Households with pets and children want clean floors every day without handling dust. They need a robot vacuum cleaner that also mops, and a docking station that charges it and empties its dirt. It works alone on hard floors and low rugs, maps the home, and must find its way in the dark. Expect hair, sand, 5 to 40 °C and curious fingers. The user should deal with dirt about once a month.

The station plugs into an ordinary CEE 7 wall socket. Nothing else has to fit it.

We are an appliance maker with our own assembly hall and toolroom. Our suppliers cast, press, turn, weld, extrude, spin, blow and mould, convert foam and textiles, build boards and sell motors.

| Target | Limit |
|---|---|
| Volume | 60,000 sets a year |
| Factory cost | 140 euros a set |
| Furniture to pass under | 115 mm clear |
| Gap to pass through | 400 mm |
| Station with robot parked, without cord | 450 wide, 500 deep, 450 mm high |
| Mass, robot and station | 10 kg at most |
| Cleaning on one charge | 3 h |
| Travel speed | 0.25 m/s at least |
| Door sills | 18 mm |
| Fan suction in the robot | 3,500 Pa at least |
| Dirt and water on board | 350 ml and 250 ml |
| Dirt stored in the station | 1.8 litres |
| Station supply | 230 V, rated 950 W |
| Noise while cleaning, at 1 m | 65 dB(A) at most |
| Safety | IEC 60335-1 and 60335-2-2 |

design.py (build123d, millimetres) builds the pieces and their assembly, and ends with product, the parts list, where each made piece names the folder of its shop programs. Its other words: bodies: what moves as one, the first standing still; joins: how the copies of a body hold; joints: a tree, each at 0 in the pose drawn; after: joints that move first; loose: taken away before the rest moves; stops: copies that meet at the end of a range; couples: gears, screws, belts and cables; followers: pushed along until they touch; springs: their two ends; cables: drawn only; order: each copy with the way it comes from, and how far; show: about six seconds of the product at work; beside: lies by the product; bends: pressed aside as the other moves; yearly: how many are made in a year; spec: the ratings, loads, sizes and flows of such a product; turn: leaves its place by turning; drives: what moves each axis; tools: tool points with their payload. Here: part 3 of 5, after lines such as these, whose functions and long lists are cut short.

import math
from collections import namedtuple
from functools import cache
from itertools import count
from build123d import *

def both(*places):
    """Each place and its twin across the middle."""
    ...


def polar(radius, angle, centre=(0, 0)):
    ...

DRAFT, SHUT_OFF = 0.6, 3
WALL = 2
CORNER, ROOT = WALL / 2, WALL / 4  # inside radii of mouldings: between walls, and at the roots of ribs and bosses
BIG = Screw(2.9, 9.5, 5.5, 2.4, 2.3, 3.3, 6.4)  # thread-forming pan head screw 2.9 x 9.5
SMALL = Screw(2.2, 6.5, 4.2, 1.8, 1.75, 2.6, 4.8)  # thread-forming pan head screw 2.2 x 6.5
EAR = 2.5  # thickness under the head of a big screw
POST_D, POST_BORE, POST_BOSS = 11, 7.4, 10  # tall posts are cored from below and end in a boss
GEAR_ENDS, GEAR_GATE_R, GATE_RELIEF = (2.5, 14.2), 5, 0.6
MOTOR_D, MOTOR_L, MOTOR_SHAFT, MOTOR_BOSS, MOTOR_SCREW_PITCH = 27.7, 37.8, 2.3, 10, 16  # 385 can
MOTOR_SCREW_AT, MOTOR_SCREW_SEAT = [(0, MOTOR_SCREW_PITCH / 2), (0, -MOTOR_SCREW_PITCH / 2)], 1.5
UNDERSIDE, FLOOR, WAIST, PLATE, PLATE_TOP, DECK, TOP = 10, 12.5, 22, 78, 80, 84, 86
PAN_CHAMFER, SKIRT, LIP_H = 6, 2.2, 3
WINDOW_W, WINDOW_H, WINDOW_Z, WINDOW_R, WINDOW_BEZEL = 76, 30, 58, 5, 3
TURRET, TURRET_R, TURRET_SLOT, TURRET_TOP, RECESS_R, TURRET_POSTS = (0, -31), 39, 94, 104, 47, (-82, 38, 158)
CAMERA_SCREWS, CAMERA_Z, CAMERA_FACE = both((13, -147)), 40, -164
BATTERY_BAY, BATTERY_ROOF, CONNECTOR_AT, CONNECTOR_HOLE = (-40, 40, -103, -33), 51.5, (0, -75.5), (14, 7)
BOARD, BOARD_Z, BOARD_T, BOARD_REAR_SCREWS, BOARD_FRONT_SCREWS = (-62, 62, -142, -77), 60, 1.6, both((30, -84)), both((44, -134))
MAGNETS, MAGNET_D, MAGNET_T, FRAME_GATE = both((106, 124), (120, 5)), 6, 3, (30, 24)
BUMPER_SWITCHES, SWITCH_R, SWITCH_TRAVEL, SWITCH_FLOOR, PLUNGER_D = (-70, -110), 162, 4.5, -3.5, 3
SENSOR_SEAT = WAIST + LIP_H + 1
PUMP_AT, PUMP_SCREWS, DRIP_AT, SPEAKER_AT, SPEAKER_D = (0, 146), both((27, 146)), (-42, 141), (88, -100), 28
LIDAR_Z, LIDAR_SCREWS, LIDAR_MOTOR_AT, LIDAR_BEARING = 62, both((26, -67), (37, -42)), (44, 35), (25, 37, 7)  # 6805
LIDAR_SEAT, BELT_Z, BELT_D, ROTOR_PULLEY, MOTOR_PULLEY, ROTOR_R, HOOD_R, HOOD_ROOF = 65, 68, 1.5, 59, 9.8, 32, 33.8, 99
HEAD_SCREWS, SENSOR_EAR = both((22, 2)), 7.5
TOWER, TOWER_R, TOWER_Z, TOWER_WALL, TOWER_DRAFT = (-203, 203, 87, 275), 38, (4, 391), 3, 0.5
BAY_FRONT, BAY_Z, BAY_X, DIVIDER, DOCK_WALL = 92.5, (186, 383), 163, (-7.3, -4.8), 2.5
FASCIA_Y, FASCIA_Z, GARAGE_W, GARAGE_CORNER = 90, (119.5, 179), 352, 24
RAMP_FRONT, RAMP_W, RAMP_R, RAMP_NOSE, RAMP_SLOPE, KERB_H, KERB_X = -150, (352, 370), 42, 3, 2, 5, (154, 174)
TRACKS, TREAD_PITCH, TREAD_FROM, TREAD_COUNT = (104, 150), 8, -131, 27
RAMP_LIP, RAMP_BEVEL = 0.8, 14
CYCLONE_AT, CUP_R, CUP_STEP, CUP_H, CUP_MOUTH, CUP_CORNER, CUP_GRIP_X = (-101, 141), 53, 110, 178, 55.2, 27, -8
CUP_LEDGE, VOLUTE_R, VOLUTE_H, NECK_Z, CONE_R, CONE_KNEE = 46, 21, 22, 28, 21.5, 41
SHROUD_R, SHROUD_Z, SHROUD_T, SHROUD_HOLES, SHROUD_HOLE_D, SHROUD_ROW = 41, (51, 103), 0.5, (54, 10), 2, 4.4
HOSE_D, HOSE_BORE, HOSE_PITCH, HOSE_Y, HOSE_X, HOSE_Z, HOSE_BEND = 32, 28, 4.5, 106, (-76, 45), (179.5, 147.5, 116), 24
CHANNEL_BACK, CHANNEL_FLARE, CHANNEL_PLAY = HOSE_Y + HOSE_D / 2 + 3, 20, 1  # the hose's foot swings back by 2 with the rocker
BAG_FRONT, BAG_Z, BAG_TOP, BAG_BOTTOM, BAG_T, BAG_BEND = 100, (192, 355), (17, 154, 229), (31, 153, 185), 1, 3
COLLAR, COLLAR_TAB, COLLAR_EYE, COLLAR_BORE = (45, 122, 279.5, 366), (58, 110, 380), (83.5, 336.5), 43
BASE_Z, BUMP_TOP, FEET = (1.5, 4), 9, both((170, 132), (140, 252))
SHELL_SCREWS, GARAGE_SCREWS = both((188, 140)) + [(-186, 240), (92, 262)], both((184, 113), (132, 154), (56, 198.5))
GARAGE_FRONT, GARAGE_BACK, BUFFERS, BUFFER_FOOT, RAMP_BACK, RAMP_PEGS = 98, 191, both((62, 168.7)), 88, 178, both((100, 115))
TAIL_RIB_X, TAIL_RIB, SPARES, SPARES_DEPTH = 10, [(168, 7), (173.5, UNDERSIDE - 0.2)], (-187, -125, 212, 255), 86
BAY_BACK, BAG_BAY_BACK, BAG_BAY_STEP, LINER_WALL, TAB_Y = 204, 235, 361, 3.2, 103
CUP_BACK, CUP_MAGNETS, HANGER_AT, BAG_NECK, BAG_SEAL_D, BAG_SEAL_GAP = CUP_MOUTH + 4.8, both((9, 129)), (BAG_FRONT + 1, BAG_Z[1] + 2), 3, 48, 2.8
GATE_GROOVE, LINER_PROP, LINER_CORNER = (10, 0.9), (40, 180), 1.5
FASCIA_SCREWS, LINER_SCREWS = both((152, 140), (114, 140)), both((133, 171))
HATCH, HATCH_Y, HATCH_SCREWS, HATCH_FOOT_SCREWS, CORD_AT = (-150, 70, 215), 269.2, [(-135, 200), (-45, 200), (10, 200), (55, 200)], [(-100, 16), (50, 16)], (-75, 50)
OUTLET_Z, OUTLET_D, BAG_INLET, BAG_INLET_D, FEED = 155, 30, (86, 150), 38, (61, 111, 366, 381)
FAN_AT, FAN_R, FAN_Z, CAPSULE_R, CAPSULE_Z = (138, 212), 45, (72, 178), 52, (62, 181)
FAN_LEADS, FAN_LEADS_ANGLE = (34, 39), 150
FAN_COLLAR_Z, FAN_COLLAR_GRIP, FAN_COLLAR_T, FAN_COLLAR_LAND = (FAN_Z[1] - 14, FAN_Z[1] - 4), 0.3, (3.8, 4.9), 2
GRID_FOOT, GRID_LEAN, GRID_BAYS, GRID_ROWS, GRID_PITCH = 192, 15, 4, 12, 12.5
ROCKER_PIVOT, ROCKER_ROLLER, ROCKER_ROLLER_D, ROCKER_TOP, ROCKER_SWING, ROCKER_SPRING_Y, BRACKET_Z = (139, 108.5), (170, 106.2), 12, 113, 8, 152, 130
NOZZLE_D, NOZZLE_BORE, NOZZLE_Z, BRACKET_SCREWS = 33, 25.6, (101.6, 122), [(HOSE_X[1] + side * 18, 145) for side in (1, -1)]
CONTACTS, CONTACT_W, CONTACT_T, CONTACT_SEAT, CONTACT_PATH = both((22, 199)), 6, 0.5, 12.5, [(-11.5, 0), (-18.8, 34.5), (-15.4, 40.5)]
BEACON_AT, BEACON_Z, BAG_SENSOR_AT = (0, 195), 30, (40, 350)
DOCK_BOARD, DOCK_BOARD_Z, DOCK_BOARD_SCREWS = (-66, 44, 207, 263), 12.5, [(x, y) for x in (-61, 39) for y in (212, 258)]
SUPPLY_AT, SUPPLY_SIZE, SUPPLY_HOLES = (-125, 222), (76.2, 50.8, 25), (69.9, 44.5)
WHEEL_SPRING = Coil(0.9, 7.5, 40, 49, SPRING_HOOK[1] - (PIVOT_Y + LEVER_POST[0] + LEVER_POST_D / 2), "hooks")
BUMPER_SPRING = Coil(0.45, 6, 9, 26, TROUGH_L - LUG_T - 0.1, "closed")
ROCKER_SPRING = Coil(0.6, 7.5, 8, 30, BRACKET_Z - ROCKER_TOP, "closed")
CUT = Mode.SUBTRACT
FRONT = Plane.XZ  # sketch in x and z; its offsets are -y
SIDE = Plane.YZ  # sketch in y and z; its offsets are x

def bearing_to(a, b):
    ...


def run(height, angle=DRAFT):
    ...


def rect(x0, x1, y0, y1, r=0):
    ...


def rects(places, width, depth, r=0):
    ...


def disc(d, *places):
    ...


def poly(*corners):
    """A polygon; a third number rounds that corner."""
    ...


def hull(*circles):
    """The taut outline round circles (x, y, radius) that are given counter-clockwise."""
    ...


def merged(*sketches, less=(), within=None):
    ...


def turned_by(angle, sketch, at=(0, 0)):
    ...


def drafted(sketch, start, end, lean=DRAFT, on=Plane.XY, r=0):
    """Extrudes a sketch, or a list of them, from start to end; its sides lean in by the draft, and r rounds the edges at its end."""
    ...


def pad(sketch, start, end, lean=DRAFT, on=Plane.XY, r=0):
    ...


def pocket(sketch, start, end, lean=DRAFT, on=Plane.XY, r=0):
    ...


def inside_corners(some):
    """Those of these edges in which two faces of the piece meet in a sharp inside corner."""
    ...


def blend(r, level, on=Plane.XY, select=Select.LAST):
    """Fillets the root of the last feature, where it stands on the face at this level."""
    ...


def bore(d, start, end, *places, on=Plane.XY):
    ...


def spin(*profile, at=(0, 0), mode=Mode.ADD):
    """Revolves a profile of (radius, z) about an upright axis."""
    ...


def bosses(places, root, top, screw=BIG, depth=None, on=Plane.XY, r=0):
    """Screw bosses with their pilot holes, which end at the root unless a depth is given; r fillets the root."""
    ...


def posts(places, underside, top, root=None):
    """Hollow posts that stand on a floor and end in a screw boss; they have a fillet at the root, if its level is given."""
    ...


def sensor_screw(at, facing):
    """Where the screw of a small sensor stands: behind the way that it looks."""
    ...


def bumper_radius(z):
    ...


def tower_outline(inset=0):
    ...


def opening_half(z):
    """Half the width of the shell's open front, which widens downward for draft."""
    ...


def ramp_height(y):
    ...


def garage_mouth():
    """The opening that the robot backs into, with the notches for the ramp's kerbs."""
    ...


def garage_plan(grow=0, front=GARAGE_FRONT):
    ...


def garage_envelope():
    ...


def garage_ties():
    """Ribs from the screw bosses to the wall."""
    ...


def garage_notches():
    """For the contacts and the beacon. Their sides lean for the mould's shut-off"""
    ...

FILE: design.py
def make_garage():
    """The hood that the robot backs under; it carries liner, fascia and rocker."""
    floor, ceiling = BASE_Z[1], FASCIA_Z[0]
    roof, x = ceiling + DOCK_WALL, HOSE_X[1]
    stop = ROCKER_PIVOT[1] + (ROCKER_TOP - ROCKER_PIVOT[1]) / math.cos(math.radians(ROCKER_SWING)) + run(11, ROCKER_SWING)
    with BuildPart() as garage:
        add(garage_envelope())
        pocket(garage_plan(0, GARAGE_FRONT - 5), floor, ceiling, TOWER_DRAFT)
        pocket([rect(x - 29, x + 29, GARAGE_FRONT - 5, CHANNEL_BACK + WALL + 0.5), rect(x - 11.5, x + 11.5, ROCKER_PIVOT[0] - 7, ROCKER_SPRING_Y + 7, 2)], ceiling, roof, -1)
        pad(rect(x - 7, x + 7, ROCKER_PIVOT[0] - 11, ROCKER_PIVOT[0] - 9), ceiling, stop)
        bosses(BRACKET_SCREWS, roof, BRACKET_Z, depth=9)
        for u, z in FASCIA_SCREWS + LINER_SCREWS:
            pad(rect(u - 7, u + 7, TAB_Y, TAB_Y + DOCK_WALL + 2 * run(z - roof)), roof, z + 4)
            pad(rects([(u + side * 6, TAB_Y + 5) for side in (1, -1)], 1.8, 6), roof, z - 8)
            pocket(rect(u - BIG.clear / 2 - 0.1, u + BIG.clear / 2 + 0.1, TAB_Y - 1, TAB_Y + 5), z + 4, z - BIG.clear / 2)
        pad(rects(both(LINER_PROP), 16, 4), roof, shelf(LINER_PROP[1]) - LINER_WALL)  # props under the liner
        pad(garage_ties(), BUMP_TOP, BUMP_TOP + 10)
        pad(disc(BIG.boss, *GARAGE_SCREWS), BUMP_TOP, BUMP_TOP + 10)
        pocket(garage_plan(0, GARAGE_FRONT - 5), floor, 30, TOWER_DRAFT)
        bore(BIG.pilot, BUMP_TOP, BUMP_TOP + 10, *GARAGE_SCREWS)
        # Two ribs stop and centre the robot under the nozzle, and two back the contacts
        pad([rect(u - 1.3, u + 1.3, y + CONTACT_PATH[-1][0] + 1.2, GARAGE_BACK + 0.5) for u, y in CONTACTS], ceiling, CONTACT_SEAT + CONTACT_PATH[1][1], TOWER_DRAFT)
        pad(merged(*[rect(u - 1, u + 1, y, GARAGE_BACK + 5) for u, y in BUFFERS], within=garage_plan(0.5)), ceiling, BUFFER_FOOT)
        add(garage_notches(), mode=CUT)
    return garage.part


def capsule_screws():
    return [polar(FAN_R - 7, a, FAN_AT) for a in (60, 180, 300)]


def supply_screws():
    return [(SUPPLY_AT[0] + u * SUPPLY_HOLES[0] / 2, SUPPLY_AT[1] + v * SUPPLY_HOLES[1] / 2) for u in (1, -1) for v in (1, -1)]

def make_dock_base():
    z0, z1 = BASE_Z
    bumps = SHELL_SCREWS + GARAGE_SCREWS
    with BuildPart() as base:
        pad(merged(tower_outline(4.5), less=[rect(-210, 210, 0, GARAGE_FRONT)]), z1, z0, 1)
        pad(merged(disc(10, *bumps), less=[garage_plan(DOCK_WALL + 0.1)]), z1, BUMP_TOP, 1)
        pocket(disc(BIG.head + 0.8, *bumps), z0, BUMP_TOP - EAR, 1)
        bore(BIG.clear, z0, BUMP_TOP, *bumps)
        pad(disc(14, *FEET), z1, z1 + 1.2, 20)
        pocket(disc(10.6, *FEET), z0, 3, 2)
        pad(disc(5, *RAMP_PEGS), z1, z1 + 4, 1)
        posts(capsule_screws(), z0, CAPSULE_Z[0])
        bosses(DOCK_BOARD_SCREWS + supply_screws(), z1, DOCK_BOARD_Z, depth=9.2)
        bosses(CONTACTS, z1, CONTACT_SEAT, SMALL)
        bosses([sensor_screw(BEACON_AT, -90)], z1, BEACON_Z, SMALL, depth=20)
        for x, z in HATCH_FOOT_SCREWS:
            pad(rect(x - 6, x + 6, HATCH_Y - 12.5, HATCH_Y - 9.8), z1, z + 6)
        bosses(HATCH_FOOT_SCREWS, -HATCH_Y + 10.5, -HATCH_Y, depth=9, on=FRONT)
    return base.part


def ramp_body(inset):
    """The sloping plate, its two kerbs and the bevel that the mop slides up; with an inset, the hollow under them."""
    nose, wide = RAMP_W[0] / 2 - inset, RAMP_W[1] / 2 - inset
    shoulder = GARAGE_FRONT - 0.3 - inset
    front = poly((nose, RAMP_FRONT + inset, RAMP_R - inset), (wide, shoulder), (-wide, shoulder), (-nose, RAMP_FRONT + inset, RAMP_R - inset))
    tongue = merged(garage_plan(-0.6 - inset, 60), within=rect(-200, 200, 0, RAMP_BACK - inset))
    height, crest = lambda y: ramp_height(y) - inset, RAMP_FRONT + RAMP_BEVEL
    start, rise = RAMP_FRONT + RAMP_R / 2, KERB_H * (RAMP_BACK - RAMP_FRONT - RAMP_R / 2) / (GARAGE_FRONT - RAMP_FRONT - RAMP_R / 2)
    with BuildPart() as body:
        lip = [(crest, height(crest)), (crest - 1, -1)] if inset else [(crest, height(crest)), (RAMP_FRONT, RAMP_LIP), (RAMP_FRONT, -1)]
        pad(poly((RAMP_BACK, -1), (RAMP_BACK, height(RAMP_BACK) + rise), (start, height(start)), *lip), -200, 200, 0, SIDE)
        bed = Plane((0, RAMP_FRONT, height(RAMP_FRONT)), x_dir=(1, 0, 0), z_dir=(0, -math.cos(math.radians(RAMP_SLOPE)), -math.sin(math.radians(RAMP_SLOPE))))
        flank = 2 * (KERB_X[1] - KERB_X[0])
        pocket(poly((KERB_X[0], 0), (KERB_X[0] + flank, 2 * KERB_H), (-KERB_X[0] - flank, 2 * KERB_H), (-KERB_X[0], 0)), 5, -400, 0, bed)
        add(drafted(merged(front, tongue), 0, 30, 1), mode=Mode.INTERSECT)
    return body.part


def ramp_step():
    """The room under the tongue, which lies on the dock's base. Its face leans for the mould's shut-off."""
    return drafted(rect(-220, 220, GARAGE_FRONT - 0.6, 220), 0, BASE_Z[1], SHUT_OFF + 1)


def make_ramp():
    bed = Plane((0, RAMP_FRONT, RAMP_NOSE), x_dir=(1, 0, 0), z_dir=(0, -math.sin(math.radians(RAMP_SLOPE)), math.cos(math.radians(RAMP_SLOPE))))
    first = TREAD_FROM - RAMP_FRONT
    grooves = rects([(side * sum(TRACKS) / 2, first + TREAD_PITCH * k) for side in (1, -1) for k in range(TREAD_COUNT)], TRACKS[1] - TRACKS[0], TREAD_PITCH - 2.6)
    ribs = [rect(x - 0.8, x + 0.8, RAMP_FRONT + 30, RAMP_BACK - 1.5 - max(abs(x) - 80, 0)) for x in (-122, -110, -60, 0, 60, 110, 122)] + [rect(-170, 170, y - 0.8, y + 0.8) for y in (-50, 14, 70)]
    with BuildPart() as ramp:
        add(ramp_body(0))
        with BuildPart(mode=CUT):
            add(ramp_body(DOCK_WALL))
            pocket(merged(*ribs, disc(9.6, *RAMP_PEGS)), 0, 20, -DRAFT)
        add(ramp_step(), mode=CUT)
        (x, y), other = RAMP_PEGS
        pocket([hull((x - 0.8, y, 2.6), (x + 0.8, y, 2.6)), disc(5.2, other)], BASE_Z[1], BASE_Z[1] + 5.5, 0)
        pocket(grooves, 0, -1, 55, bed)
        # Two wedges behind the mop carry the robot's tail while the rocker presses on it
        (foot, _), (_, high) = TAIL_RIB
        wedge = [(y, ramp_height(y) + h) for y, h in ((foot, -1), *TAIL_RIB, (RAMP_BACK - 0.5, high), (RAMP_BACK - 0.5, -1))]
        with BuildPart():
            pad([rect(x - 1, x + 1, foot, RAMP_BACK - 0.5) for x in (TAIL_RIB_X, -TAIL_RIB_X)], ramp_height(foot) - 1, ramp_height(RAMP_BACK) + high, 1)
            add(drafted(poly(*wedge), -20, 20, 0, SIDE), mode=Mode.INTERSECT)
    return ramp.part


def bay_outline(x0, x1, grow=0, top=BAY_Z[1]):
    return rect(x0 - grow, x1 + grow, BAY_Z[0] - grow, top + grow, max(3 + grow, 0.6))


def liner_envelope():
    shallow = drafted(bay_outline(-BAY_X, BAY_X, LINER_WALL), -BAY_FRONT, -BAY_BACK - LINER_WALL, TOWER_DRAFT, FRONT)
    return shallow + drafted(bay_outline(DIVIDER[1], BAY_X, LINER_WALL, BAG_BAY_STEP), -BAY_FRONT, -BAG_BAY_BACK - LINER_WALL, TOWER_DRAFT, FRONT)


def shelf(y):
    return BAY_Z[0] + run(y - BAY_FRONT, TOWER_DRAFT)


def outlet_at():
    return (CYCLONE_AT[0], shelf(BAY_BACK) + OUTLET_Z)


def hatch_seat(x):
    """Where the back plate's wells meet the liner's bosses."""
    return (BAY_BACK if x < DIVIDER[0] else BAG_BAY_BACK) + LINER_WALL + 10


def fan_grille():
    """Slots too narrow for a finger."""
    x, y = FAN_AT
    return drafted(merged(disc(35, FAN_AT), less=rects([(x + 9 * k, y) for k in (-1, 0, 1)], 1.8, 40)), BAY_Z[0] - 4, BAY_Z[0] + 3, 1)


def liner_magnets():
    """The y of their faces, and their x and z: across from the cup's, which stands on the sloping shelf."""
    x, y = CYCLONE_AT
    face = y + CUP_BACK - run(CUP_MAGNETS[0][1], TOWER_DRAFT) + 0.1
    return face, [(x + u, shelf(y + CUP_BACK) + z) for u, z in CUP_MAGNETS]


def socket_notch():
    """In the shelf, for the hose's socket. Its sides lean for the mould's shut-off."""
    x0, x1, y0, y1 = HOSE_X[0] - 22.5, HOSE_X[0] + 19, BAY_FRONT - 1, HOSE_Y + 24
    lean = run(y1 - y0, SHUT_OFF)
    return drafted(poly((x0, y0), (x1, y0), (x1 - lean, y1, 8), (x0 + lean, y1, 8)), BAY_Z[0] - 7, BAY_Z[0] + 2, 0)


def make_bay_liner():
    top, low, x = TOWER_Z[1] - 2.8, FASCIA_Z[1] - 14, HOSE_X[0]
    flange = poly((opening_half(top) - 0.3, top), (-opening_half(top) + 0.3, top), (-opening_half(low) + 0.3, low), (opening_half(low) - 0.3, low))
    shallow, deep = liner_envelope()
    with BuildPart() as liner:
        add(shallow)
        # The bag bay's side and the flange under the shelf have fillets; they end short of the crossover duct, the shell and the hose's socket
        pad(rect(DIVIDER[1] - LINER_WALL, BAY_X / 2, BAY_Z[0] + 4, BAG_BAY_STEP - 4), -BAY_FRONT, -BAG_BAY_BACK, TOWER_DRAFT, FRONT)
        blend(LINER_CORNER, -BAY_BACK - LINER_WALL, FRONT)
        add(deep)
        pad([rect(x0, x1, FASCIA_Z[1], BAY_Z[0]) for x0, x1 in ((4 - BAY_X, x - 32), (x + 32, BAY_X - 4))], -BAY_FRONT, -BAY_FRONT - DOCK_WALL, 1, FRONT)
        blend(LINER_CORNER, -BAY_FRONT - DOCK_WALL, FRONT)
        pad(merged(flange, less=[rect(x - 30, HOSE_X[1] + 30, 100, FASCIA_Z[1] - 2), rect(x - 30, x + 30, 100, BAY_Z[0] - LINER_WALL - 0.1)]), -BAY_FRONT, -BAY_FRONT - DOCK_WALL, 1, FRONT)
        # The bays; the bag's has two ledges for the hanger
        pocket([bay_outline(-BAY_X, DIVIDER[0]), bay_outline(DIVIDER[1], BAY_X)], -BAY_FRONT, -BAY_BACK, TOWER_DRAFT, FRONT, LINER_CORNER)
        pocket(bay_outline(DIVIDER[1], BAY_X, 0, BAG_BAY_STEP), -BAY_FRONT, -BAG_BAY_BACK, TOWER_DRAFT, FRONT, LINER_CORNER)
        pocket(rect(FEED[0] - 3, FEED[1] + 3, FEED[2], BAY_Z[1]), -BAY_FRONT, -BAY_BACK, TOWER_DRAFT, FRONT)  # seat of the bag's holder
        with BuildPart():
            pad(rects([(u, BAG_Z[1] + 0.2) for u in (DIVIDER[1] + 1.5, BAY_X - 1.5)], 4, 1.4), -BAY_FRONT, -BAG_BAY_BACK, -TOWER_DRAFT, FRONT)
            pocket(bay_outline(DIVIDER[1], BAY_X, 2), -BAY_FRONT, -BAY_FRONT - 5, 0, FRONT)
        fillet(inside_corners(edges(Select.LAST).filter_by(lambda edge: edge.length > 100)), ROOT)
        # Air ports and the notch for the hose's socket
        pocket([disc(OUTLET_D, outlet_at()), rect(*FEED, 3)], -BAY_BACK, -BAY_BACK - LINER_WALL, 1, FRONT)
        pocket(rects([BAG_SENSOR_AT], 4.6, 3.6), -BAG_BAY_BACK, -BAG_BAY_BACK - LINER_WALL, 1, FRONT)
        add(fan_grille(), mode=CUT)
        add(socket_notch(), mode=CUT)
        # A groove beside the notch clears the cup's gate all the way out, and one under the shelf the garage's
        pocket(rects([(CYCLONE_AT[0], BAY_Z[0])], GATE_GROOVE[0], 2 * GATE_GROOVE[1]), -BAY_FRONT, -CYCLONE_AT[1] - 5, TOWER_DRAFT, FRONT)
        back = BAG_BAY_BACK + LINER_WALL
        pocket(rects([(LINER_PROP[0], shelf(back) - 2 * LINER_WALL + GATE_GROOVE[1])], GATE_GROOVE[0], 2 * LINER_WALL), -back, -LINER_PROP[1] + 5, TOWER_DRAFT, FRONT)
        # Seats for the magnets that hold the cup
        face, seats = liner_magnets()
        pad(disc(MAGNET_D + 3.6, *seats), -BAY_BACK, -face, 1, FRONT)
        blend(CORNER, -BAY_BACK, FRONT)
        bore(MAGNET_D + 0.1, -face, -face - MAGNET_T, *seats, on=FRONT)
        bosses(LINER_SCREWS, -BAY_FRONT - DOCK_WALL, -TAB_Y - 0.4, on=FRONT, r=CORNER)
        for at in HATCH_SCREWS:
            bosses([at], -hatch_seat(at[0]) + 10, -hatch_seat(at[0]), on=FRONT, r=CORNER)
    return liner.part


def hose_band(half):
    """The S of the hose, seen from the front, this far to each side of its middle."""
    (x0, x1), z = HOSE_X, HOSE_Z[1]
    tight = max(HOSE_BEND - half, 0.5)
    return poly((x0 - half, 215), (x0 - half, z - half, HOSE_BEND + half), (x1 - half, z - half, tight), (x1 - half, 85),
                (x1 + half, 85), (x1 + half, z + half, HOSE_BEND + half), (x0 + half, z + half, tight), (x0 + half, 215))


def channel_mouth():
    return (HOSE_D / 2 + CHANNEL_PLAY) / math.cos(math.radians(CHANNEL_FLARE)) + run(HOSE_Y - FASCIA_Y, CHANNEL_FLARE)


def hose_channel():
    return drafted(hose_band(channel_mouth()), -FASCIA_Y, -CHANNEL_BACK, CHANNEL_FLARE, FRONT)


def make_fascia():
    """The panel under the bays. The hose lies in an open channel so that it shows"""
    z0, z1 = FASCIA_Z
    back, flare, mouth = CHANNEL_BACK, CHANNEL_FLARE, channel_mouth()
    outline = merged(poly((opening_half(z1) - 0.3, z1), (-opening_half(z1) + 0.3, z1), (-opening_half(90) + 0.3, 90), (opening_half(90) - 0.3, 90)), less=[garage_mouth()])
    with BuildPart() as fascia:
        pad(hose_band(mouth - run(1, flare) + 0.3), -FASCIA_Y - 1 - WALL / math.sin(math.radians(flare)) + 0.8, -back - WALL, flare, FRONT)
        pad(hose_band(mouth + 2.1), -FASCIA_Y - 1, -FASCIA_Y - 7, flare, FRONT)
        pad(outline, -FASCIA_Y, -BAY_FRONT, 1, FRONT)
        pad(rect(-150, 150, z0, z0 + WALL), -BAY_FRONT, -GARAGE_FRONT + 0.2, 1, FRONT)
        add(drafted(outline, -FASCIA_Y, -back - 5, 1, FRONT), mode=Mode.INTERSECT)
        add(hose_channel(), mode=CUT)
        bosses(FASCIA_SCREWS, -BAY_FRONT, -TAB_Y - 0.15, on=FRONT)
    return fascia.part


def exhaust_slots():
    return [(x, 95 + 6 * k) for x in (-115, -65, -15, 35) for k in range(12)]


def make_back_plate():
    x0, x1, top = HATCH
    outer, shrink = HATCH_Y + DOCK_WALL, run(top - BASE_Z[1], TOWER_DRAFT) + 0.3
    with BuildPart() as plate:
        pad(poly((x0 + 0.3, BASE_Z[1]), (x1 - 0.3, BASE_Z[1]), (x1 - shrink, top - 0.3), (x0 + shrink, top - 0.3)), -outer, -HATCH_Y, 1, FRONT)
        for at in HATCH_SCREWS:
            pad(disc(POST_D + 0.4, at), -HATCH_Y, -hatch_seat(at[0]), on=FRONT)
            pocket(disc(POST_BORE + 0.4, at), -outer, -hatch_seat(at[0]) - EAR, on=FRONT)
        bore(BIG.clear, -outer, -BAY_BACK, *HATCH_SCREWS, *HATCH_FOOT_SCREWS, on=FRONT)
        pocket(rects(exhaust_slots(), 42, 3, 1.4), -outer, -HATCH_Y, 3, FRONT)
        pocket(merged(disc(11.1, CORD_AT), within=rects([CORD_AT], 12, 10)[0]), -outer, -HATCH_Y, 0, FRONT)  # seat of the strain relief
    return plate.part


def make_exhaust_filter():
    with BuildPart() as foam:
        pad(rect(-102, 102, -42, 42, 4), 0, 5, 0)
    return foam.part


def make_bag_door():
    """A clear pane that bears on the liner's face; the foam round its spigot seals it and keeps it in"""
    front = BAY_FRONT - 4
    with BuildPart() as door:
        pad(bay_outline(DIVIDER[1], BAY_X, 3.4), -BAY_FRONT, -front, 1, FRONT)
        pad(merged(bay_outline(DIVIDER[1], BAY_X, -2.1), less=[bay_outline(DIVIDER[1], BAY_X, -4.1)]), -BAY_FRONT, -BAY_FRONT - 4.4, 1, FRONT)
        pad(rect(60, 106, BAY_Z[0] + 0.5, BAY_Z[0] + 3.5, 1.4), -front, -front + 4, 1, FRONT)
    return door.part


def make_door_gasket():
    with BuildPart() as gasket:
        pad(merged(bay_outline(DIVIDER[1], BAY_X, 0.9), less=[bay_outline(DIVIDER[1], BAY_X, -2.1)]), 0, 4, 0)
    return gasket.part


# Dock: cyclone, about its own axis and from its floor


def cup_inlet():
    """The opening in the cup's floor, as near to the hose as its wall allows."""
    return polar(36, bearing_to(CYCLONE_AT, (HOSE_X[0], HOSE_Y)))


def cup_section(half, corner=None):
    """The cup is round up to its step and squares off toward its wide mouth, to stay inside the bay"""
    return rect(-half, half, -half, half, corner or CUP_CORNER + half - CUP_MOUTH)


def cup_room():
    with BuildPart() as room:
        spin((0, WALL), (CUP_R - WALL, WALL, 1), (CUP_R - 0.85, CUP_STEP), (0, CUP_STEP))
        loft([Pos(0, 0, CUP_STEP) * cup_section(CUP_R + 0.8, CUP_R - 3), Pos(0, 0, CUP_H - 12) * cup_section(CUP_MOUTH - 0.2)])
        pad(cup_section(CUP_MOUTH - 0.2), CUP_H - 12, CUP_H, -1)
    return room.part


def cup_outlet():
    return drafted(disc(OUTLET_D, (0, OUTLET_Z)), -CUP_BACK, -CUP_R + 8, 1, FRONT)


def make_cyclone_cup():
    shoulder = CUP_STEP - WALL
    with BuildPart() as cup:
        spin((0, 0), (CUP_R, 0, 1.5), (CUP_R + run(CUP_LEDGE), CUP_LEDGE), (CUP_R + run(CUP_LEDGE) + 0.6, CUP_LEDGE), (CUP_R + 1.75, shoulder), (0, shoulder))
        loft([Pos(0, 0, shoulder) * cup_section(CUP_R + 2.8, CUP_R - 0.2), Pos(0, 0, CUP_H - 12) * cup_section(CUP_MOUTH + 1.8)])
        for foot, proud in ((CUP_H - 12, 2.8), (CUP_H - 5, 3.8)):
            pad(cup_section(CUP_MOUTH + proud), CUP_H, foot, 1)
        # The outlet and the magnets' seats
        pad(disc(OUTLET_D + 5, (0, OUTLET_Z)), -CUP_R + 5, -CUP_BACK, 1, FRONT)
        pad(disc(MAGNET_D + 3.2, *CUP_MAGNETS), -CUP_R + 1, -CUP_BACK, 1, FRONT)
        bore(MAGNET_D + 0.1, -CUP_BACK, -CUP_BACK + MAGNET_T, *CUP_MAGNETS, on=FRONT)
        # The grip under the rim, between two ribs
        for half, foot, proud in ((17, CUP_H - 17, 3.6), (14, CUP_H - 28, 3.2)):
            pad(rect(CUP_GRIP_X - half, CUP_GRIP_X + half, -CUP_MOUTH - proud, -CUP_R + 5), CUP_H - 5, foot, 1)
            pad([rect(CUP_GRIP_X + side * (half - 0.9), CUP_GRIP_X + side * (half + 0.9), -CUP_MOUTH - proud - 1.1, -CUP_R + 5) for side in (1, -1)], CUP_H, foot - 1)
        add(cup_room(), mode=CUT)
        add(cup_outlet(), mode=CUT)
        pocket(disc(24, cup_inlet()), 0, WALL, 1)
        # The gate lies in a dimple
        pad(disc(16), WALL, WALL + GATE_RELIEF, 45)
        pocket(disc(12), 0, GATE_RELIEF, 45)
    return cup.part


def volute(grow=0):
    """A round chamber that the passage from the inlet enters at a tangent."""
    inlet, offset = cup_inlet(), VOLUTE_R / 2 - 0.5
    return merged(disc(2 * (VOLUTE_R + grow)), hull((*polar(offset, bearing_to((0, 0), inlet) + 90), offset + grow), (*inlet, 12 + grow)))


def make_inlet_hood():
    """Welded on the cup's floor: it leads the air from the hose to the cone's neck, and sets it spinning."""
    away = bearing_to(cup_inlet(), (0, 0))
    with BuildPart() as hood:
        pad(volute(1.9), WALL, VOLUTE_H)
        pad(disc(2 * VOLUTE_R + 9), WALL, 2 * WALL, 1)
        pad(disc(2 * VOLUTE_R + 5.4), WALL, 10, 1)
        pad([turned_by(away + 45 * k, rect(VOLUTE_R, VOLUTE_R + 3.8, -0.8, 0.8)) for k in range(-1, 4)], WALL, VOLUTE_H - 2)
        pad(disc(34), VOLUTE_H, NECK_Z, 1)
        pocket(volute(), WALL, VOLUTE_H - 1.8)
        pocket(disc(30.2), NECK_Z, VOLUTE_H, 1)
        pocket(disc(26), VOLUTE_H - 1.8, VOLUTE_H, 1)
    return hood.part


def make_cyclone_cone():
    top = SHROUD_Z[0] - WALL
    with BuildPart() as cone:
        spin((14.5, NECK_Z), (16.6, NECK_Z), (CONE_R + 1.5, CONE_KNEE), (CONE_R + 1.6, top), (CONE_R - 1, top), (CONE_R - 1, CONE_KNEE))
        add(drafted(merged(*[turned_by(60 * k, rect(-40, 40, -0.8, 0.8)) for k in range(3)]), top, NECK_Z), mode=Mode.INTERSECT)  # six ribs
        spin((13, VOLUTE_H), (14.85, VOLUTE_H), (15, NECK_Z), (CONE_R, CONE_KNEE), (CONE_R + 0.1, top), (CONE_R - 1.7, top), (CONE_R - 1.8, CONE_KNEE - 0.4), (13.15, NECK_Z + 0.4))
    return cone.part


def make_lower_flange():
    """The air rises through its middle and carries hair and fluff on to the bag. Sand is flung out through the shroud, and grit drops through six windows into the cup.
    Its legs carry the upper flange"""
    r, z, mouth = SHROUD_R - SHROUD_T - 0.35, SHROUD_Z[0], CONE_R - 1.7
    windows = merged(disc(2 * r - 9), less=[disc(2 * CONE_R + 5), *[turned_by(60 * k, rect(-r, r, -2.5, 2.5)) for k in range(3)]])
    with BuildPart() as flange:
        spin((mouth, z - WALL), (r, z - WALL), (r + 5.6, z - 6), (r + 6.4, z - 6), (r + 6.3, z - 4.2), (r + 1, z), (r, z), (r - 0.05, z + 3), (r - 1.6, z + 3), (r - 1.65, z),
             (mouth + 2, z), (mouth + 1.8, z + 6), (mouth + 0.3, z + 6))
        pocket(windows, z, z - WALL, 1)
        pad([turned_by(120 * k + 60, rect(r - 3, r - 0.3, -3, 3)) for k in range(3)], z, SHROUD_Z[1] - 3)
    return flange.part


def make_upper_flange():
    """It lies on the cup's step; two legs reach the lid, so that the air can't lift it"""
    r, z = SHROUD_R - SHROUD_T - 0.35, SHROUD_Z[1]
    with BuildPart() as flange:
        pad([turned_by(a, rect(r + 4.5, CUP_R - 0.8, -1.8, 1.8)) for a in (0, 180)], z, CUP_H + 1.3)
        spin((r, z - 1), (CUP_R + 1, z - 1), (CUP_R + 1, CUP_STEP + 1), (CUP_R - 2.3, CUP_STEP + 1), (r + 1, z + 1), mode=CUT)
        spin((r - 2.6, z - 3), (r - 0.05, z - 3), (r, z), (r + 1.4, z), (CUP_R - 2, CUP_STEP), (CUP_R + 0.25, CUP_STEP), (CUP_R + 0.3, CUP_STEP + WALL), (CUP_R - 2.6, CUP_STEP + WALL),
             (r + 0.6, z + WALL), (r - 2.5, z + WALL))
    return flange.part


def shroud_holes():
    """Angle from the seam and height of each hole."""
    columns, rows = SHROUD_HOLES
    middle = sum(SHROUD_Z) / 2
    return [(360 * (c + 0.5) / columns, middle + SHROUD_ROW * (k - (rows - 1) / 2)) for c in range(columns) for k in range(rows)]


def make_shroud():
    with BuildPart() as shroud:
        pad(merged(disc(2 * SHROUD_R), less=[disc(2 * (SHROUD_R - SHROUD_T))]), *SHROUD_Z, 0)
        with Locations([Plane((*polar(SHROUD_R, a), z), z_dir=(*polar(1, a), 0)) for a, z in shroud_holes()]):
            Cylinder(SHROUD_HOLE_D / 2, 2, mode=CUT)
    return shroud.part


def make_cup_lid():
    """Suction draws it on its seal."""
    under = CUP_H + 1.5
    with BuildPart() as lid:
        pad(cup_section(CUP_MOUTH + 4.8), CUP_H, CUP_H + 4, 1)
        fillet(lid.edges().group_by(Axis.Z)[-1], 1.5)
        pocket(cup_section(CUP_MOUTH + 3.2), CUP_H, under, 1)
        pad(merged(cup_section(CUP_MOUTH - 0.15), less=[cup_section(CUP_MOUTH - 1.9)]), under, CUP_H - 6, 1)
    return lid.part


def make_cup_seal():
    with BuildPart() as seal:
        pad(merged(cup_section(CUP_MOUTH + 3.1), less=[cup_section(CUP_MOUTH)]), 0, 2, 0)
    return seal.part


def make_outlet_gasket():
    with BuildPart() as gasket:
        pad(merged(disc(OUTLET_D + 12), less=[disc(OUTLET_D)]), 0, 6, 0)
    return gasket.part


def socket_offset():
    x, y = cup_inlet()
    return (x + CYCLONE_AT[0] - HOSE_X[0], y + CYCLONE_AT[1] - HOSE_Y)


def make_hose_socket():
    """About the hose's upper end; z = 0 is the shelf's underside"""
    with BuildPart() as socket:
        pad(rect(-25, 23, -10, 28, 4), 0, -WALL, 1)
        pad(hull((0, 0, 16), (*socket_offset(), 16)), 0, -3, 1)
        pad(disc(HOSE_BORE + 0.1), -3, -11)
        pocket(disc(HOSE_BORE - 3.2), -11, -1.5, 1)
        pocket(disc(24, socket_offset()), 0, -1.5, 1)
    return socket.part


def make_inlet_gasket():
    with BuildPart() as gasket:
        pad(merged(disc(31), less=[disc(24)]), 0, 4.5, 0)
    return gasket.part


# Dock: bag and fan


def crossover_outline(grow=0):
    x, z = outlet_at()
    x0, x1, z0, z1 = FEED
    return poly((x - 18 - grow, z - 18 - grow, 14 + grow), (x + 30 + 0.4 * grow, z - 18 - grow, 14 + grow), (DIVIDER[0] - 14 + 0.4 * grow, z0 - 0.4 - grow),
                (x1 + 1 + grow, z0 - 0.4 - grow, 3 + grow), (x1 + 1 + grow, z1 + 0.8 + grow, 3 + grow), (x - 18 - grow, z1 + 0.8 + grow, 14 + grow))


def make_crossover_duct():
    """Welded on the liner's back, from the cyclone's outlet to the bag's feed"""
    wall = BAY_BACK + LINER_WALL
    with BuildPart() as duct:
        pad(crossover_outline(WALL), -wall, -wall - 42, on=FRONT)
        pocket(crossover_outline(), -wall, -wall - 40, on=FRONT)
    return duct.part


def on_hanger():
    """The bag hangs parallel to the ledges and lips that it slides on."""
    return Pos(0, *HANGER_AT) * Rot(TOWER_DRAFT, 0, 0) * Pos(0, -HANGER_AT[0], -HANGER_AT[1])


def bag_seat():
    """The face of the holder's mouth, which looks down on the bag's plate."""
    return Plane(on_hanger() * Pos(*BAG_INLET, BAG_Z[1] + 1 + BAG_NECK + WALL + BAG_SEAL_GAP))


def make_bag_holder():
    """The feed duct with its mouth facing down, and two channels whose lips carry the bag's plate"""
    x0, x1, z0, z1 = FEED
    rail, nose = BAG_Z[1] + 1 + BAG_NECK + run(BAY_BACK - HANGER_AT[0], TOWER_DRAFT), BAG_INLET[1] - BAG_SEAL_D / 2 - 3
    channel = [(-3, 6.1), (1.5, 2.4), (8.2, 2.4), (8.2, -0.05), (3, -0.05), (3, -2.65), (11.3, -2.65), (11.3, 5.4), (-3, 8.1)]
    with BuildPart() as holder:
        pad(rect(x0 - 1.6, x1 + 1.6, z0 - 1.6, z1 + 0.9, 2), -BAY_BACK, -nose, TOWER_DRAFT, FRONT)
        for x, way in ((x0 - 1, -1), (x1 + 1, 1)):
            pad(poly(*[(x + way * u, rail + v) for u, v in channel]), -BAY_BACK, -nose, TOWER_DRAFT, FRONT)
        pad(disc(BAG_SEAL_D), 0, 2, -3, bag_seat())
        pocket(rect(x0, x1, z0 + 0.2, z1 - 0.9, 1), -BAY_BACK, -nose - WALL, TOWER_DRAFT, FRONT)
        bore(BAG_INLET_D, rail, z0 + 2, BAG_INLET)
    return holder.part


def make_bag_seal():
    with BuildPart() as seal:
        pad(merged(disc(BAG_SEAL_D), less=[disc(BAG_INLET_D)]), 0, 4, 0)
    return seal.part


def bag_fold():
    """The middle of the cloth in y and z: down the front, along the floor and up the sloping back"""
    (z0, z1), half = BAG_Z, BAG_T / 2
    return [(BAG_FRONT + half, z1), (BAG_FRONT + half, z0 + half), (BAG_BOTTOM[2] - half, z0 + half), (BAG_TOP[2] - half, z1)]


def bag_edge(side, z):
    """The x of the left (0) or right (1) seam at this height."""
    return BAG_BOTTOM[side] + (BAG_TOP[side] - BAG_BOTTOM[side]) * (z - BAG_Z[0]) / (BAG_Z[1] - BAG_Z[0])


def make_dust_bag():
    """One strip of filter fleece, folded twice. Sides and top are welded in; the seams' allowances aren't drawn"""
    low, high = BAG_Z[0] - 1, BAG_Z[1] + 1
    with BuildPart() as bag:
        with BuildSketch(SIDE):
            with BuildLine():
                FilletPolyline(bag_fold(), radius=BAG_BEND + BAG_T / 2)
            trace(line_width=BAG_T)
        extrude(amount=BAY_X)
        add(drafted(poly(*[(bag_edge(side, z), z) for side, z in ((0, low), (1, low), (1, high), (0, high))]), 0, -BAG_BAY_BACK, 0, FRONT), mode=Mode.INTERSECT)
    return bag.part


def make_bag_side():
    front, high = BAG_FRONT + BAG_T, BAG_Z[1] - BAG_Z[0] - BAG_T + 0.5
    with BuildPart() as panel:
        pad(poly((front, 0, BAG_BEND), (BAG_BOTTOM[2] - BAG_T + 0.2, 0, BAG_BEND), (BAG_TOP[2] - BAG_T + 0.2, high), (front, high)), 0, BAG_T, 0)
    return panel.part


def bag_side_place(side):
    lean = math.degrees(math.atan2(BAG_TOP[side] - BAG_BOTTOM[side], BAG_Z[1] - BAG_Z[0]))
    return Pos(BAG_BOTTOM[side] - side * BAG_T, 0, BAG_Z[0] + BAG_T - 0.2) * Rot(0, lean, 0) * SIDE.location


def make_bag_top():
    x0, x1, back = BAG_TOP
    with BuildPart() as panel:
        pad(merged(rect(x0, x1, BAG_FRONT, back, 1), less=[disc(BAG_INLET_D, BAG_INLET)]), 0, BAG_T, 0)
    return panel.part


def make_bag_flap():
    """Bonded by one edge under the inlet: the air folds it down, and it springs shut to keep the dirt in a bag that is drawn out"""
    with BuildPart() as flap:
        pad(disc(BAG_INLET_D + 10), 0, 1, 0)
    return flap.part


def make_bag_plate():
    """It stands on a neck, so that the holder's lips pass under its edges; its bevel leads it under the seal"""
    x0, x1, y0, y1 = FEED[0] - 9, FEED[1] + 9, BAG_FRONT + 3, BAY_BACK - 4
    with BuildPart() as plate:
        pad(rect(x0, x1, y0, y1, 4), BAG_NECK, BAG_NECK + 0.8, 1)
        pad(rect(x0 + 0.2, x1 - 0.2, y0 + 0.2, y1 - 0.2, 3.8), BAG_NECK + 0.8, BAG_NECK + WALL, 50)
        pad(merged(rect(x0 + 6.5, x1 - 6.5, y0 + 2, y1 - 2, 4), less=[rect(x0 + 8.1, x1 - 8.1, y0 + 3.6, y1 - 3.6, 2.4)]), BAG_NECK, 0, 1)
        pad(disc(BAG_INLET_D + 4, BAG_INLET), BAG_NECK, 0, 1)
        pocket(disc(BAG_INLET_D, BAG_INLET), BAG_NECK + WALL, 0, 1)
    return plate.part


def make_bag_collar():
    """The grip by which the bag is drawn out. A membrane shuts its bore, for the bag is fed through its top"""
    x0, x1, z0, z1 = COLLAR
    t0, t1, top = COLLAR_TAB
    x, face = COLLAR_EYE[0], BAG_FRONT - DOCK_WALL
    horns = rects([(x0 + 4.5, z1), (x1 - 4.5, z1)], 9, 8, 2.5)
    with BuildPart() as collar:
        pad(merged(rect(x0, x1, z0, z1 - 2, 3.5), rect(t0, t1, z1 - 10, top, 3), *horns), -BAG_FRONT, -face, 2, FRONT)
        pad(disc(COLLAR_BORE + 12, COLLAR_EYE), -face, -face + 1.4, 20, FRONT)
        pocket(disc(COLLAR_BORE + 4, COLLAR_EYE), -face + 1.4, -face, 20, FRONT)
        pocket(disc(COLLAR_BORE, COLLAR_EYE), -face, -BAG_FRONT, 2, FRONT)
        pocket(disc(COLLAR_BORE + 6, COLLAR_EYE), -BAG_FRONT, -BAG_FRONT + 1, 2, FRONT)
        pocket(rects([(x, top - 9)], 22, 6, 2.8), -face, -BAG_FRONT, 2, FRONT)
        slider = [rect(x - 15, x + 13, z0 + 21, z0 + 23.5), disc(4, (x - 15, z0 + 22.2)), rect(x + 12, x + 13.2, z0 + 1.5, z0 + 25), rect(x - 16, x + 13, z0 + 1.5, z0 + 9, 1)]
        pocket([merged(*slider), rect(x0 + 7, x0 + 8, COLLAR_EYE[1], COLLAR_EYE[1] + 16)], -face, -face - 0.8, 10, FRONT)
        pocket(merged(disc(COLLAR_BORE + 9.2, COLLAR_EYE), less=[disc(COLLAR_BORE + 7.6, COLLAR_EYE)]), -face + 1.4, -face + 1, 10, FRONT)
        pocket(rects([(x + side * 17.5, z0) for side in (1, -1)], 1.6, 2.4), -BAG_FRONT, -face, -2, FRONT)
    return collar.part


def make_collar_membrane():
    with BuildPart() as membrane:
        pad(disc(COLLAR_BORE + 5.6), 0, 1, 0)
    return membrane.part


def make_bag_hanger():
    with BuildPart() as wire:
        pad(disc(2), DIVIDER[1] + 1, BAY_X - 1, 0)
    return wire.part


def grid_size():
    """Half the width of the filter's grid, and its length from the shelf up to the back wall."""
    lean = math.radians(GRID_LEAN)
    return (BAY_X - DIVIDER[1]) / 2 - run(BAG_BAY_BACK - BAY_FRONT, TOWER_DRAFT) - 0.2, (BAG_BAY_BACK - GRID_FOOT - WALL * math.cos(lean)) / math.sin(lean)


def make_filter_grid():
    """It leans over the fan's intake on five fins, so that the fan draws on the whole back of the bag and can't suck it in"""
    half, length = grid_size()
    pitch, deep = (2 * half - 8) / GRID_BAYS, lambda y: -WALL - run(length - y, GRID_LEAN)
    with BuildPart() as grid:
        pad([rect(x - 1.1, x + 1.1, 3, length - 1) for x in (pitch * (k - GRID_BAYS / 2) for k in range(GRID_BAYS + 1))], -1, deep(0))
        add(drafted(poly((0, 0), (0, -8), (45, -8), (46, deep(46)), (length, -WALL), (length, 0)), -half, half, 0, SIDE), mode=Mode.INTERSECT)
        pad(rect(-half, half, run(WALL, GRID_LEAN), length, 3), -WALL, 0, 1)
        pocket(rects([(pitch * (c - (GRID_BAYS - 1) / 2), 10 + GRID_PITCH * k) for c in range(GRID_BAYS) for k in range(GRID_ROWS)], pitch - 5, GRID_PITCH - 4), 0, -WALL, 1)
    return grid.part


def make_motor_filter():
    """It lies on the grid, pinched between the bay's walls."""
    half, length = grid_size()
    with BuildPart() as foam:
        pad(rect(-half - 1.2, half + 1.2, 0, length, 4), 0, 5, 0)
    return foam.part


def make_fan_capsule():
    """About the fan's axis"""
    z0, z1 = CAPSULE_Z
    with BuildPart() as capsule:
        pad(disc(2 * CAPSULE_R), z1, z0)
        pocket(disc(2 * (CAPSULE_R - DOCK_WALL)), z1, z0 + DOCK_WALL)
        pad(merged(disc(38), less=[disc(34.2)]), z0 + DOCK_WALL, z0 + 9)
        pocket([turned_by(120 * k + a, rect(23, 44, -3.5, 3.5, 3)) for k in range(3) for a in (-30, 0, 30)], z0, z0 + DOCK_WALL, 1)
        bore(BIG.clear, z0, z0 + DOCK_WALL, *[(x - FAN_AT[0], y - FAN_AT[1]) for x, y in capsule_screws()])
    return capsule.part


def make_capsule_filter():
    """It catches the dust of the fan's brushes before the air leaves the capsule"""
    holes = [disc(37), disc(BIG.head + 1, *[(x - FAN_AT[0], y - FAN_AT[1]) for x, y in capsule_screws()]), hull(*[(*polar(r, FAN_LEADS_ANGLE), 1.6) for r in FAN_LEADS])]
    with BuildPart() as foam:
        pad(merged(disc(2 * (CAPSULE_R - DOCK_WALL) - 1), less=holes), 0, 6, 0)
    return foam.part


def make_fan_mount():
    floor = CAPSULE_Z[0] + DOCK_WALL
    with BuildPart() as mount:
        spin((5, floor), (17.2, floor), (17, FAN_Z[0] + 6), (11.7, FAN_Z[0] + 6), (11.7, FAN_Z[0]), (5, FAN_Z[0]))
    return mount.part


def make_fan_collar():
    """It centres the fan in the capsule: its cone leads it into the mouth, and its land seals"""
    (z0, z1), (nose, full), inner = FAN_COLLAR_Z, FAN_COLLAR_T, FAN_R - FAN_COLLAR_GRIP
    with BuildPart() as collar:
        spin((inner, z0), (inner + nose, z0), (inner + full, z1 - FAN_COLLAR_LAND), (inner + full, z1), (inner, z1))
    return collar.part


def make_fan_seal():
    """Round the fan's eye, against the liner."""
    with BuildPart() as seal:
        pad(merged(disc(51), less=[disc(36)]), 0, 8, 0)
    return seal.part




def nozzle_end():
    return Pos(0, HOSE_Y, NOZZLE_Z[0]) * Rot(RAMP_SLOPE, 0, 0)


def spring_post():
    """A cross that centres the end of the rocker's spring."""
    half = ROCKER_SPRING.outer / 2 - ROCKER_SPRING.wire - 0.3
    return Pos(0, ROCKER_SPRING_Y) * merged(rect(-half, half, -0.8, 0.8), rect(-0.8, 0.8, -half, half))

def make_rocker():
    """The nozzle and its lever; x = 0 is the nozzle's axis. The robot, steadied by the ramp's wedges, lifts the tail and so presses the sloping nozzle on its port."""
    z0, z1 = NOZZLE_Z
    tail, under = ROCKER_ROLLER[0] + 4, ROCKER_ROLLER[1] - 2.4
    with BuildPart() as rocker:
        pad(disc(NOZZLE_D, (0, HOSE_Y)), under, z0 - 1, 1)
        split(bisect_by=Plane(nozzle_end()))
        pad(disc(NOZZLE_D, (0, HOSE_Y)), under, under + 1.5, 1)
        pad(disc(NOZZLE_D - 2, (0, HOSE_Y)), under, HOSE_Z[2] - 0.1, 1)
        pad(disc(HOSE_BORE + 0.1, (0, HOSE_Y)), HOSE_Z[2] - 0.1, z1)
        pad(rect(-7.5, 7.5, HOSE_Y + 10, tail), under, ROCKER_TOP)
        pocket(rect(-8, 8, tail, tail + 2), under, ROCKER_TOP, -SHUT_OFF)
        pocket(rect(-4.6, 4.6, HOSE_Y + 16.6, tail + 2), under, ROCKER_TOP - WALL)
        pocket(rect(-4.5, 4.5, ROCKER_ROLLER[0] - 6.5, tail + 2), ROCKER_TOP - WALL, ROCKER_TOP)
        pocket(disc(NOZZLE_BORE, (0, HOSE_Y)), z0 - 1, z1, 1)
        pad(spring_post(), ROCKER_TOP, ROCKER_TOP + 3, 3)
        bore(3.1, -8, 8, ROCKER_PIVOT, on=SIDE)
        bore(1.96, -8, 8, ROCKER_ROLLER, on=SIDE)
    return rocker.part


def make_rocker_roller():
    r = ROCKER_ROLLER_D / 2
    with BuildPart() as roller:
        spin((1.1, -4.2), (2.4, -4.2), (2.45, -0.9), (r - 1.8, -0.9), (r - 1.75, -3.8), (r - 0.05, -3.8, 0.6), (r, 0),
             (r - 0.05, 3.8, 0.6), (r - 1.75, 3.8), (r - 1.8, 0.9), (2.45, 0.9), (2.4, 4.2), (1.1, 4.2))
    return roller.part


def make_rocker_bracket():
    y, z = ROCKER_PIVOT
    screws = [(u - HOSE_X[1], v) for u, v in BRACKET_SCREWS]
    with BuildPart() as bracket:
        pad(poly((22.5, screws[0][1] - 5, 3), (22.5, screws[0][1] + 5, 3), (6, ROCKER_SPRING_Y + 6, 3), (-6, ROCKER_SPRING_Y + 6, 3), (-22.5, screws[0][1] + 5, 3),
                 (-22.5, screws[0][1] - 5, 3), (-12, y - 7, 3), (12, y - 7, 3)), BRACKET_Z, BRACKET_Z + EAR, 1)
        pad(rects(both((9, y)), 3, 10), BRACKET_Z, z - 4)
        pad(spring_post(), BRACKET_Z, BRACKET_Z - 3, 3)
        bore(2.96, -12, 12, ROCKER_PIVOT, on=SIDE)
        bore(BIG.clear, BRACKET_Z, BRACKET_Z + EAR, *screws)
    return bracket.part


def make_nozzle_gasket():
    with BuildPart() as gasket:
        pad(merged(disc(NOZZLE_D), less=[disc(NOZZLE_BORE)]), 0, 5, 0)
    return gasket.part


def contact_line():
    """The middle of the contact's strip, in y and z from its screw."""
    return [(4, CONTACT_T / 2)] + [(y, z + CONTACT_T / 2) for y, z in CONTACT_PATH]


def make_dock_contact():
    with BuildPart() as contact:
        with BuildSketch(SIDE):
            with BuildLine():
                FilletPolyline(contact_line(), radius=2.5 * CONTACT_T)
            trace(line_width=CONTACT_T)
        extrude(amount=CONTACT_W / 2, both=True)
        bore(SMALL.clear, 0, CONTACT_T)
    return contact.part


# Springs and boards


def spring_tube(coil):
    with BuildPart() as spring:
        pad(merged(disc(coil.outer), less=[disc(coil.outer - 2 * coil.wire)]), 0, coil.fitted, 0)
    return spring.part


def make_wheel_spring():
    return spring_tube(WHEEL_SPRING)


def make_bumper_spring():
    return spring_tube(BUMPER_SPRING)


def make_rocker_spring():
    return spring_tube(ROCKER_SPRING)


def bare_board(outline, screws):
    with BuildPart() as board:
        pad(rect(*outline, 2), 0, BOARD_T, 0)
        bore(3.2, 0, BOARD_T, *screws)
    return board.part


def make_main_board():
    return bare_board(BOARD, BOARD_REAR_SCREWS + BOARD_FRONT_SCREWS)


def make_dock_board():
    return bare_board(DOCK_BOARD, DOCK_BOARD_SCREWS)




def pan_head_screw(d, length, head, head_h, point):
    with BuildPart() as screw:
        tip = [(0.1 * d, -length), (d / 2, -length + 0.8 * d)] if point else [(0.38 * d, -length), (d / 2, -length + 0.12 * d)]
        spin((0, -length), *tip, (d / 2, 0), (head / 2, 0), (head / 2, 0.55 * head_h), (0.32 * head, head_h), (0, head_h))
        pocket(merged(rect(-0.26 * head, 0.26 * head, -0.05 * head, 0.05 * head), rect(-0.05 * head, 0.05 * head, -0.26 * head, 0.26 * head)), head_h, 0.4 * head_h, 0)
    return screw.part


def make_screw():
    return pan_head_screw(*BIG[:4], True)


def make_small_screw():
    return pan_head_screw(*SMALL[:4], True)


def make_motor_screw():
    return pan_head_screw(2.5, 4, 5, 2.1, False)


def make_lidar_motor_screw():
    return pan_head_screw(2, 4, 4, 1.6, False)


def dowel(d, length):
    with BuildPart() as pin:
        spin((0, 0), (0.4 * d, 0), (d / 2, 0.1 * d), (d / 2, length - 0.1 * d), (0.4 * d, length), (0, length))
    return pin.part


def ring(bore_d, outside, z0, z1):
    with BuildPart() as part:
        pad(merged(disc(outside), less=[disc(bore_d)]), z0, z1, 0)
    return part.part


def make_magnet():
    with BuildPart() as magnet:
        pad(disc(MAGNET_D), 0, MAGNET_T, 0)
    return magnet.part


def make_foot():
    with BuildPart() as foot:
        spin((0, 0), (5, 0), (4.2, -3), (0, -3))
    return foot.part


def make_e_clip():
    with BuildPart() as clip:
        pad(merged(disc(9), less=[disc(4), rect(0, 6, -1.67, 1.67)]), 0, 0.7, 0)
    return clip.part


@cache
def make_can_motor():
    with BuildPart() as motor:
        spin((0, -MOTOR_L), (MOTOR_D / 2, -MOTOR_L, 0.8), (MOTOR_D / 2, 0, 1.2), (MOTOR_BOSS / 2, 0), (MOTOR_BOSS / 2, 2), (0, 2))
        pad(rects(both((9.5, 0)), 0.5, 2.8), -MOTOR_L, -MOTOR_L - 5, 0)
        bore(MOTOR_SHAFT + 0.06, -MOTOR_L, 2)
        bore(2.5, 0, -3, *MOTOR_SCREW_AT)
    return motor.part


def make_wheel_motor():
    with BuildPart() as motor:
        add(make_can_motor())
        pad(merged(disc(MOTOR_D - 2), less=[disc(4)]), -MOTOR_L - 1, -MOTOR_L - 2.4, 0)  # encoder board
        pad(rects([(0, 9.5), (0, -9.5)], 4, 3), -MOTOR_L - 2.4, -MOTOR_L - 6, 0)  # Hall sensors
    return motor.part


def make_motor_shaft():
    with BuildPart() as shaft:
        pad(disc(MOTOR_SHAFT), -MOTOR_L - 1, 12, 0)
    return shaft.part


def make_wheel_motor_shaft():
    with BuildPart() as shaft:
        pad(disc(MOTOR_SHAFT), -MOTOR_L - 6, 12, 0)
        pad(disc(14), -MOTOR_L - 3, -MOTOR_L - 6, 0)  # magnet disc
    return shaft.part


def make_lidar_motor():
    with BuildPart() as motor:
        spin((1.03, -12.3), (12.2, -12.3, 0.6), (12.2, 0, 0.8), (3, 0), (3, 1.2), (1.03, 1.2))
        bore(2, 0, -3, (0, 8.5), (0, -8.5))
    return motor.part


def make_lidar_motor_shaft():
    with BuildPart() as shaft:
        pad(disc(2), -12, 8, 0)
    return shaft.part


def make_lidar_belt():
    motor = polar(*LIDAR_MOTOR_AT)
    with BuildPart() as belt:
        path = hull((0, 0, ROTOR_PULLEY / 2), (*motor, MOTOR_PULLEY / 2)).faces()[0].outer_wire()
        sweep(Plane(path.position_at(0), z_dir=path.tangent_at(0)) * disc(BELT_D), path)
    return belt.part


def make_ranging_head():
    """Laser, lens and imaging board; it looks along +y."""
    seat, eye = LIDAR_SEAT + LIDAR_BEARING[2] + 1 + WALL + 6, (TOP + TURRET_SLOT) / 2
    with BuildPart() as head:
        pad(rect(-26, 26, -4, 8, 3), seat, seat + WALL, 0)
        pad(rect(-18, 18, -12, 14, 2), seat, eye + 5.5, 0)
        pad([disc(8, (-11, eye)), disc(9, (10, eye))], -14, -23, 0, FRONT)
        pad(rect(-20, 20, -13.6, -12), seat - 4, eye + 6, 0)
        bore(SMALL.clear, seat, seat + WALL, *HEAD_SCREWS)
    return head.part


def make_camera():
    x, y = CAMERA_SCREWS[0]
    with BuildPart() as camera:
        pad(rect(-19, 19, CAMERA_FACE + 2, y - 5, 1.5), CAMERA_Z, WINDOW_Z + 13, 0)
        pad(rect(-x - 4, x + 4, y - 6, y + 4, 2), CAMERA_Z, CAMERA_Z + EAR, 0)
        pad([disc(11, (0, WINDOW_Z - 3)), disc(5, (0, WINDOW_Z + 8), *both((13, WINDOW_Z - 3)))], -CAMERA_FACE - 2, -CAMERA_FACE + 2, 0, FRONT)
        bore(BIG.clear, CAMERA_Z, CAMERA_Z + EAR, *CAMERA_SCREWS)
    return camera.part


@cache
def make_small_sensor():
    """An infrared module that looks along +x, with its ear behind."""
    with BuildPart() as sensor:
        pad(rect(-4, 4, -5, 5, 0.8), 0, 8, 0)
        pad(rect(-SENSOR_EAR - 2.8, -3, -2.8, 2.8, 1), 0, WALL, 0)
        pad(disc(3.2, *both((2.3, 4))), 4, 5, 0, SIDE)
        bore(SMALL.clear, 0, WALL, (-SENSOR_EAR, 0))
    return sensor.part


def make_cliff_sensor():
    with BuildPart() as sensor:
        pad(rect(-4, 4, -7.5, 7.5, 1), 0, 10, 0)
        pad(rect(-SENSOR_EAR - 2.8, -3, -2.8, 2.8, 1), 8, 10, 0)
        pad(rect(-2.7, 2.7, -5.7, 5.7, 1.8), 0, -2, 0)
        bore(SMALL.clear, 8, 10, (-SENSOR_EAR, 0))
    return sensor.part


def make_chip_sensor():
    with BuildPart() as sensor:
        pad(rect(-5, 5, -2.5, 2.5), 0, 1, 0)
        pad(rect(-2, 2, -1.5, 1.5), 1, 3, 0)
    return sensor.part


def make_speed_sensor():
    """A light barrier with a slot of 2, which runs along x."""
    with BuildPart() as sensor:
        pad(rect(-2, 2, -2.6, 2.6), 0, 6, 0)
        pocket(rect(-2, 2, -1, 1), 6, 1.5, 0)
    return sensor.part


def make_coil_module(length, width, height):
    """The small board that is sold with a power coil, with its parts on one side"""
    with BuildPart() as module:
        pad(rects([(0, 0)], length, width), 0, 1, 0)
        pad(rects([(0, 0)], length - 2, width - 2), 1, height, 0)
    return module.part


def make_bumper_sensor():
    """A sprung detector switch whose plunger points along +x, with its ear behind."""
    with BuildPart() as switch:
        pad(rect(-4, 4, -5, 5, 0.8), 0, 8, 0)
        pad(rect(-SENSOR_EAR - 2.8, -3, -2.8, 2.8, 1), 0, WALL, 0)
        bore(PLUNGER_D + 0.1, 4, SWITCH_FLOOR, (0, 4), on=SIDE)
        bore(SMALL.clear, 0, WALL, (-SENSOR_EAR, 0))
    return switch.part


def make_bumper_plunger():
    foot, tip, r = SWITCH_FLOOR + SWITCH_TRAVEL, bumper_radius(SENSOR_SEAT + 4) - SKIRT - SWITCH_R - 0.02, PLUNGER_D / 2
    with BuildPart() as plunger:
        spin((0, foot), (r, foot), (r, tip, r - 0.1), (0, tip))
    return plunger.part


def make_speaker():
    with BuildPart() as speaker:
        spin((0, 1), (SPEAKER_D / 2 - 2, 0.6), (SPEAKER_D / 2 - 2, 0), (SPEAKER_D / 2, 0), (SPEAKER_D / 2, 1.6), (11, 3.2), (6.75, 3.2), (6.75, 5), (0, 5))
    return speaker.part


def make_battery():
    """Eight 18650 cells in two layers under a sleeve, with the protection board on one end and a plate of three contacts on top."""
    cells = [(18.4 * (k - 1.5), 9.3 + 18.4 * layer) for k in range(4) for layer in range(2)]
    with BuildPart() as battery:
        pad(merged(disc(18.6, *cells), rect(-27.6, 27.6, 2, 35), rect(-35, 35, 9.3, 27.7)), -33.5, 32, 0, FRONT)
        pad(rect(-34, 34, 6, 31, 2), 32, 34, 0, FRONT)
        pad(rects([connector_on_pack()], 16, 10, 1), 34, 37, 0)
    return battery.part


def connector_on_pack():
    return (CONNECTOR_AT[0], CONNECTOR_AT[1] - sum(BATTERY_BAY[2:]) / 2)


def make_battery_connector():
    """It snaps into the pocket's roof from below; its leaves press on the pack."""
    w, d = CONNECTOR_HOLE[0] / 2 - 0.1, CONNECTOR_HOLE[1] / 2 - 0.1
    barb = [(w - 1, WALL + 0.1), (w + 0.6, WALL + 0.1), (w - 0.2, WALL + 2.5), (w - 1, WALL + 2.5)]
    with BuildPart() as connector:
        pad(rect(-w, w, -d, d, 1), 0, WALL + 2.5, 0)
        pad(rect(-w - 2, w + 2, -d - 1.5, d + 1.5, 1), 0, -1.2, 0)
        pad([poly(*barb), poly(*[(-x, z) for x, z in reversed(barb)])], -1.5, 1.5, 0, FRONT)
        pad(rects([(3.75 * k, 0) for k in (-1, 0, 1)], 2.4, 5), -1.2, -2, 0)
    return connector.part


def make_battery_pad():
    with BuildPart() as foam:
        pad(merged(rect(-36, 36, -30, 30, 3), less=rects([connector_on_pack()], 20, 12, 2)), 0, 3, 0)
    return foam.part
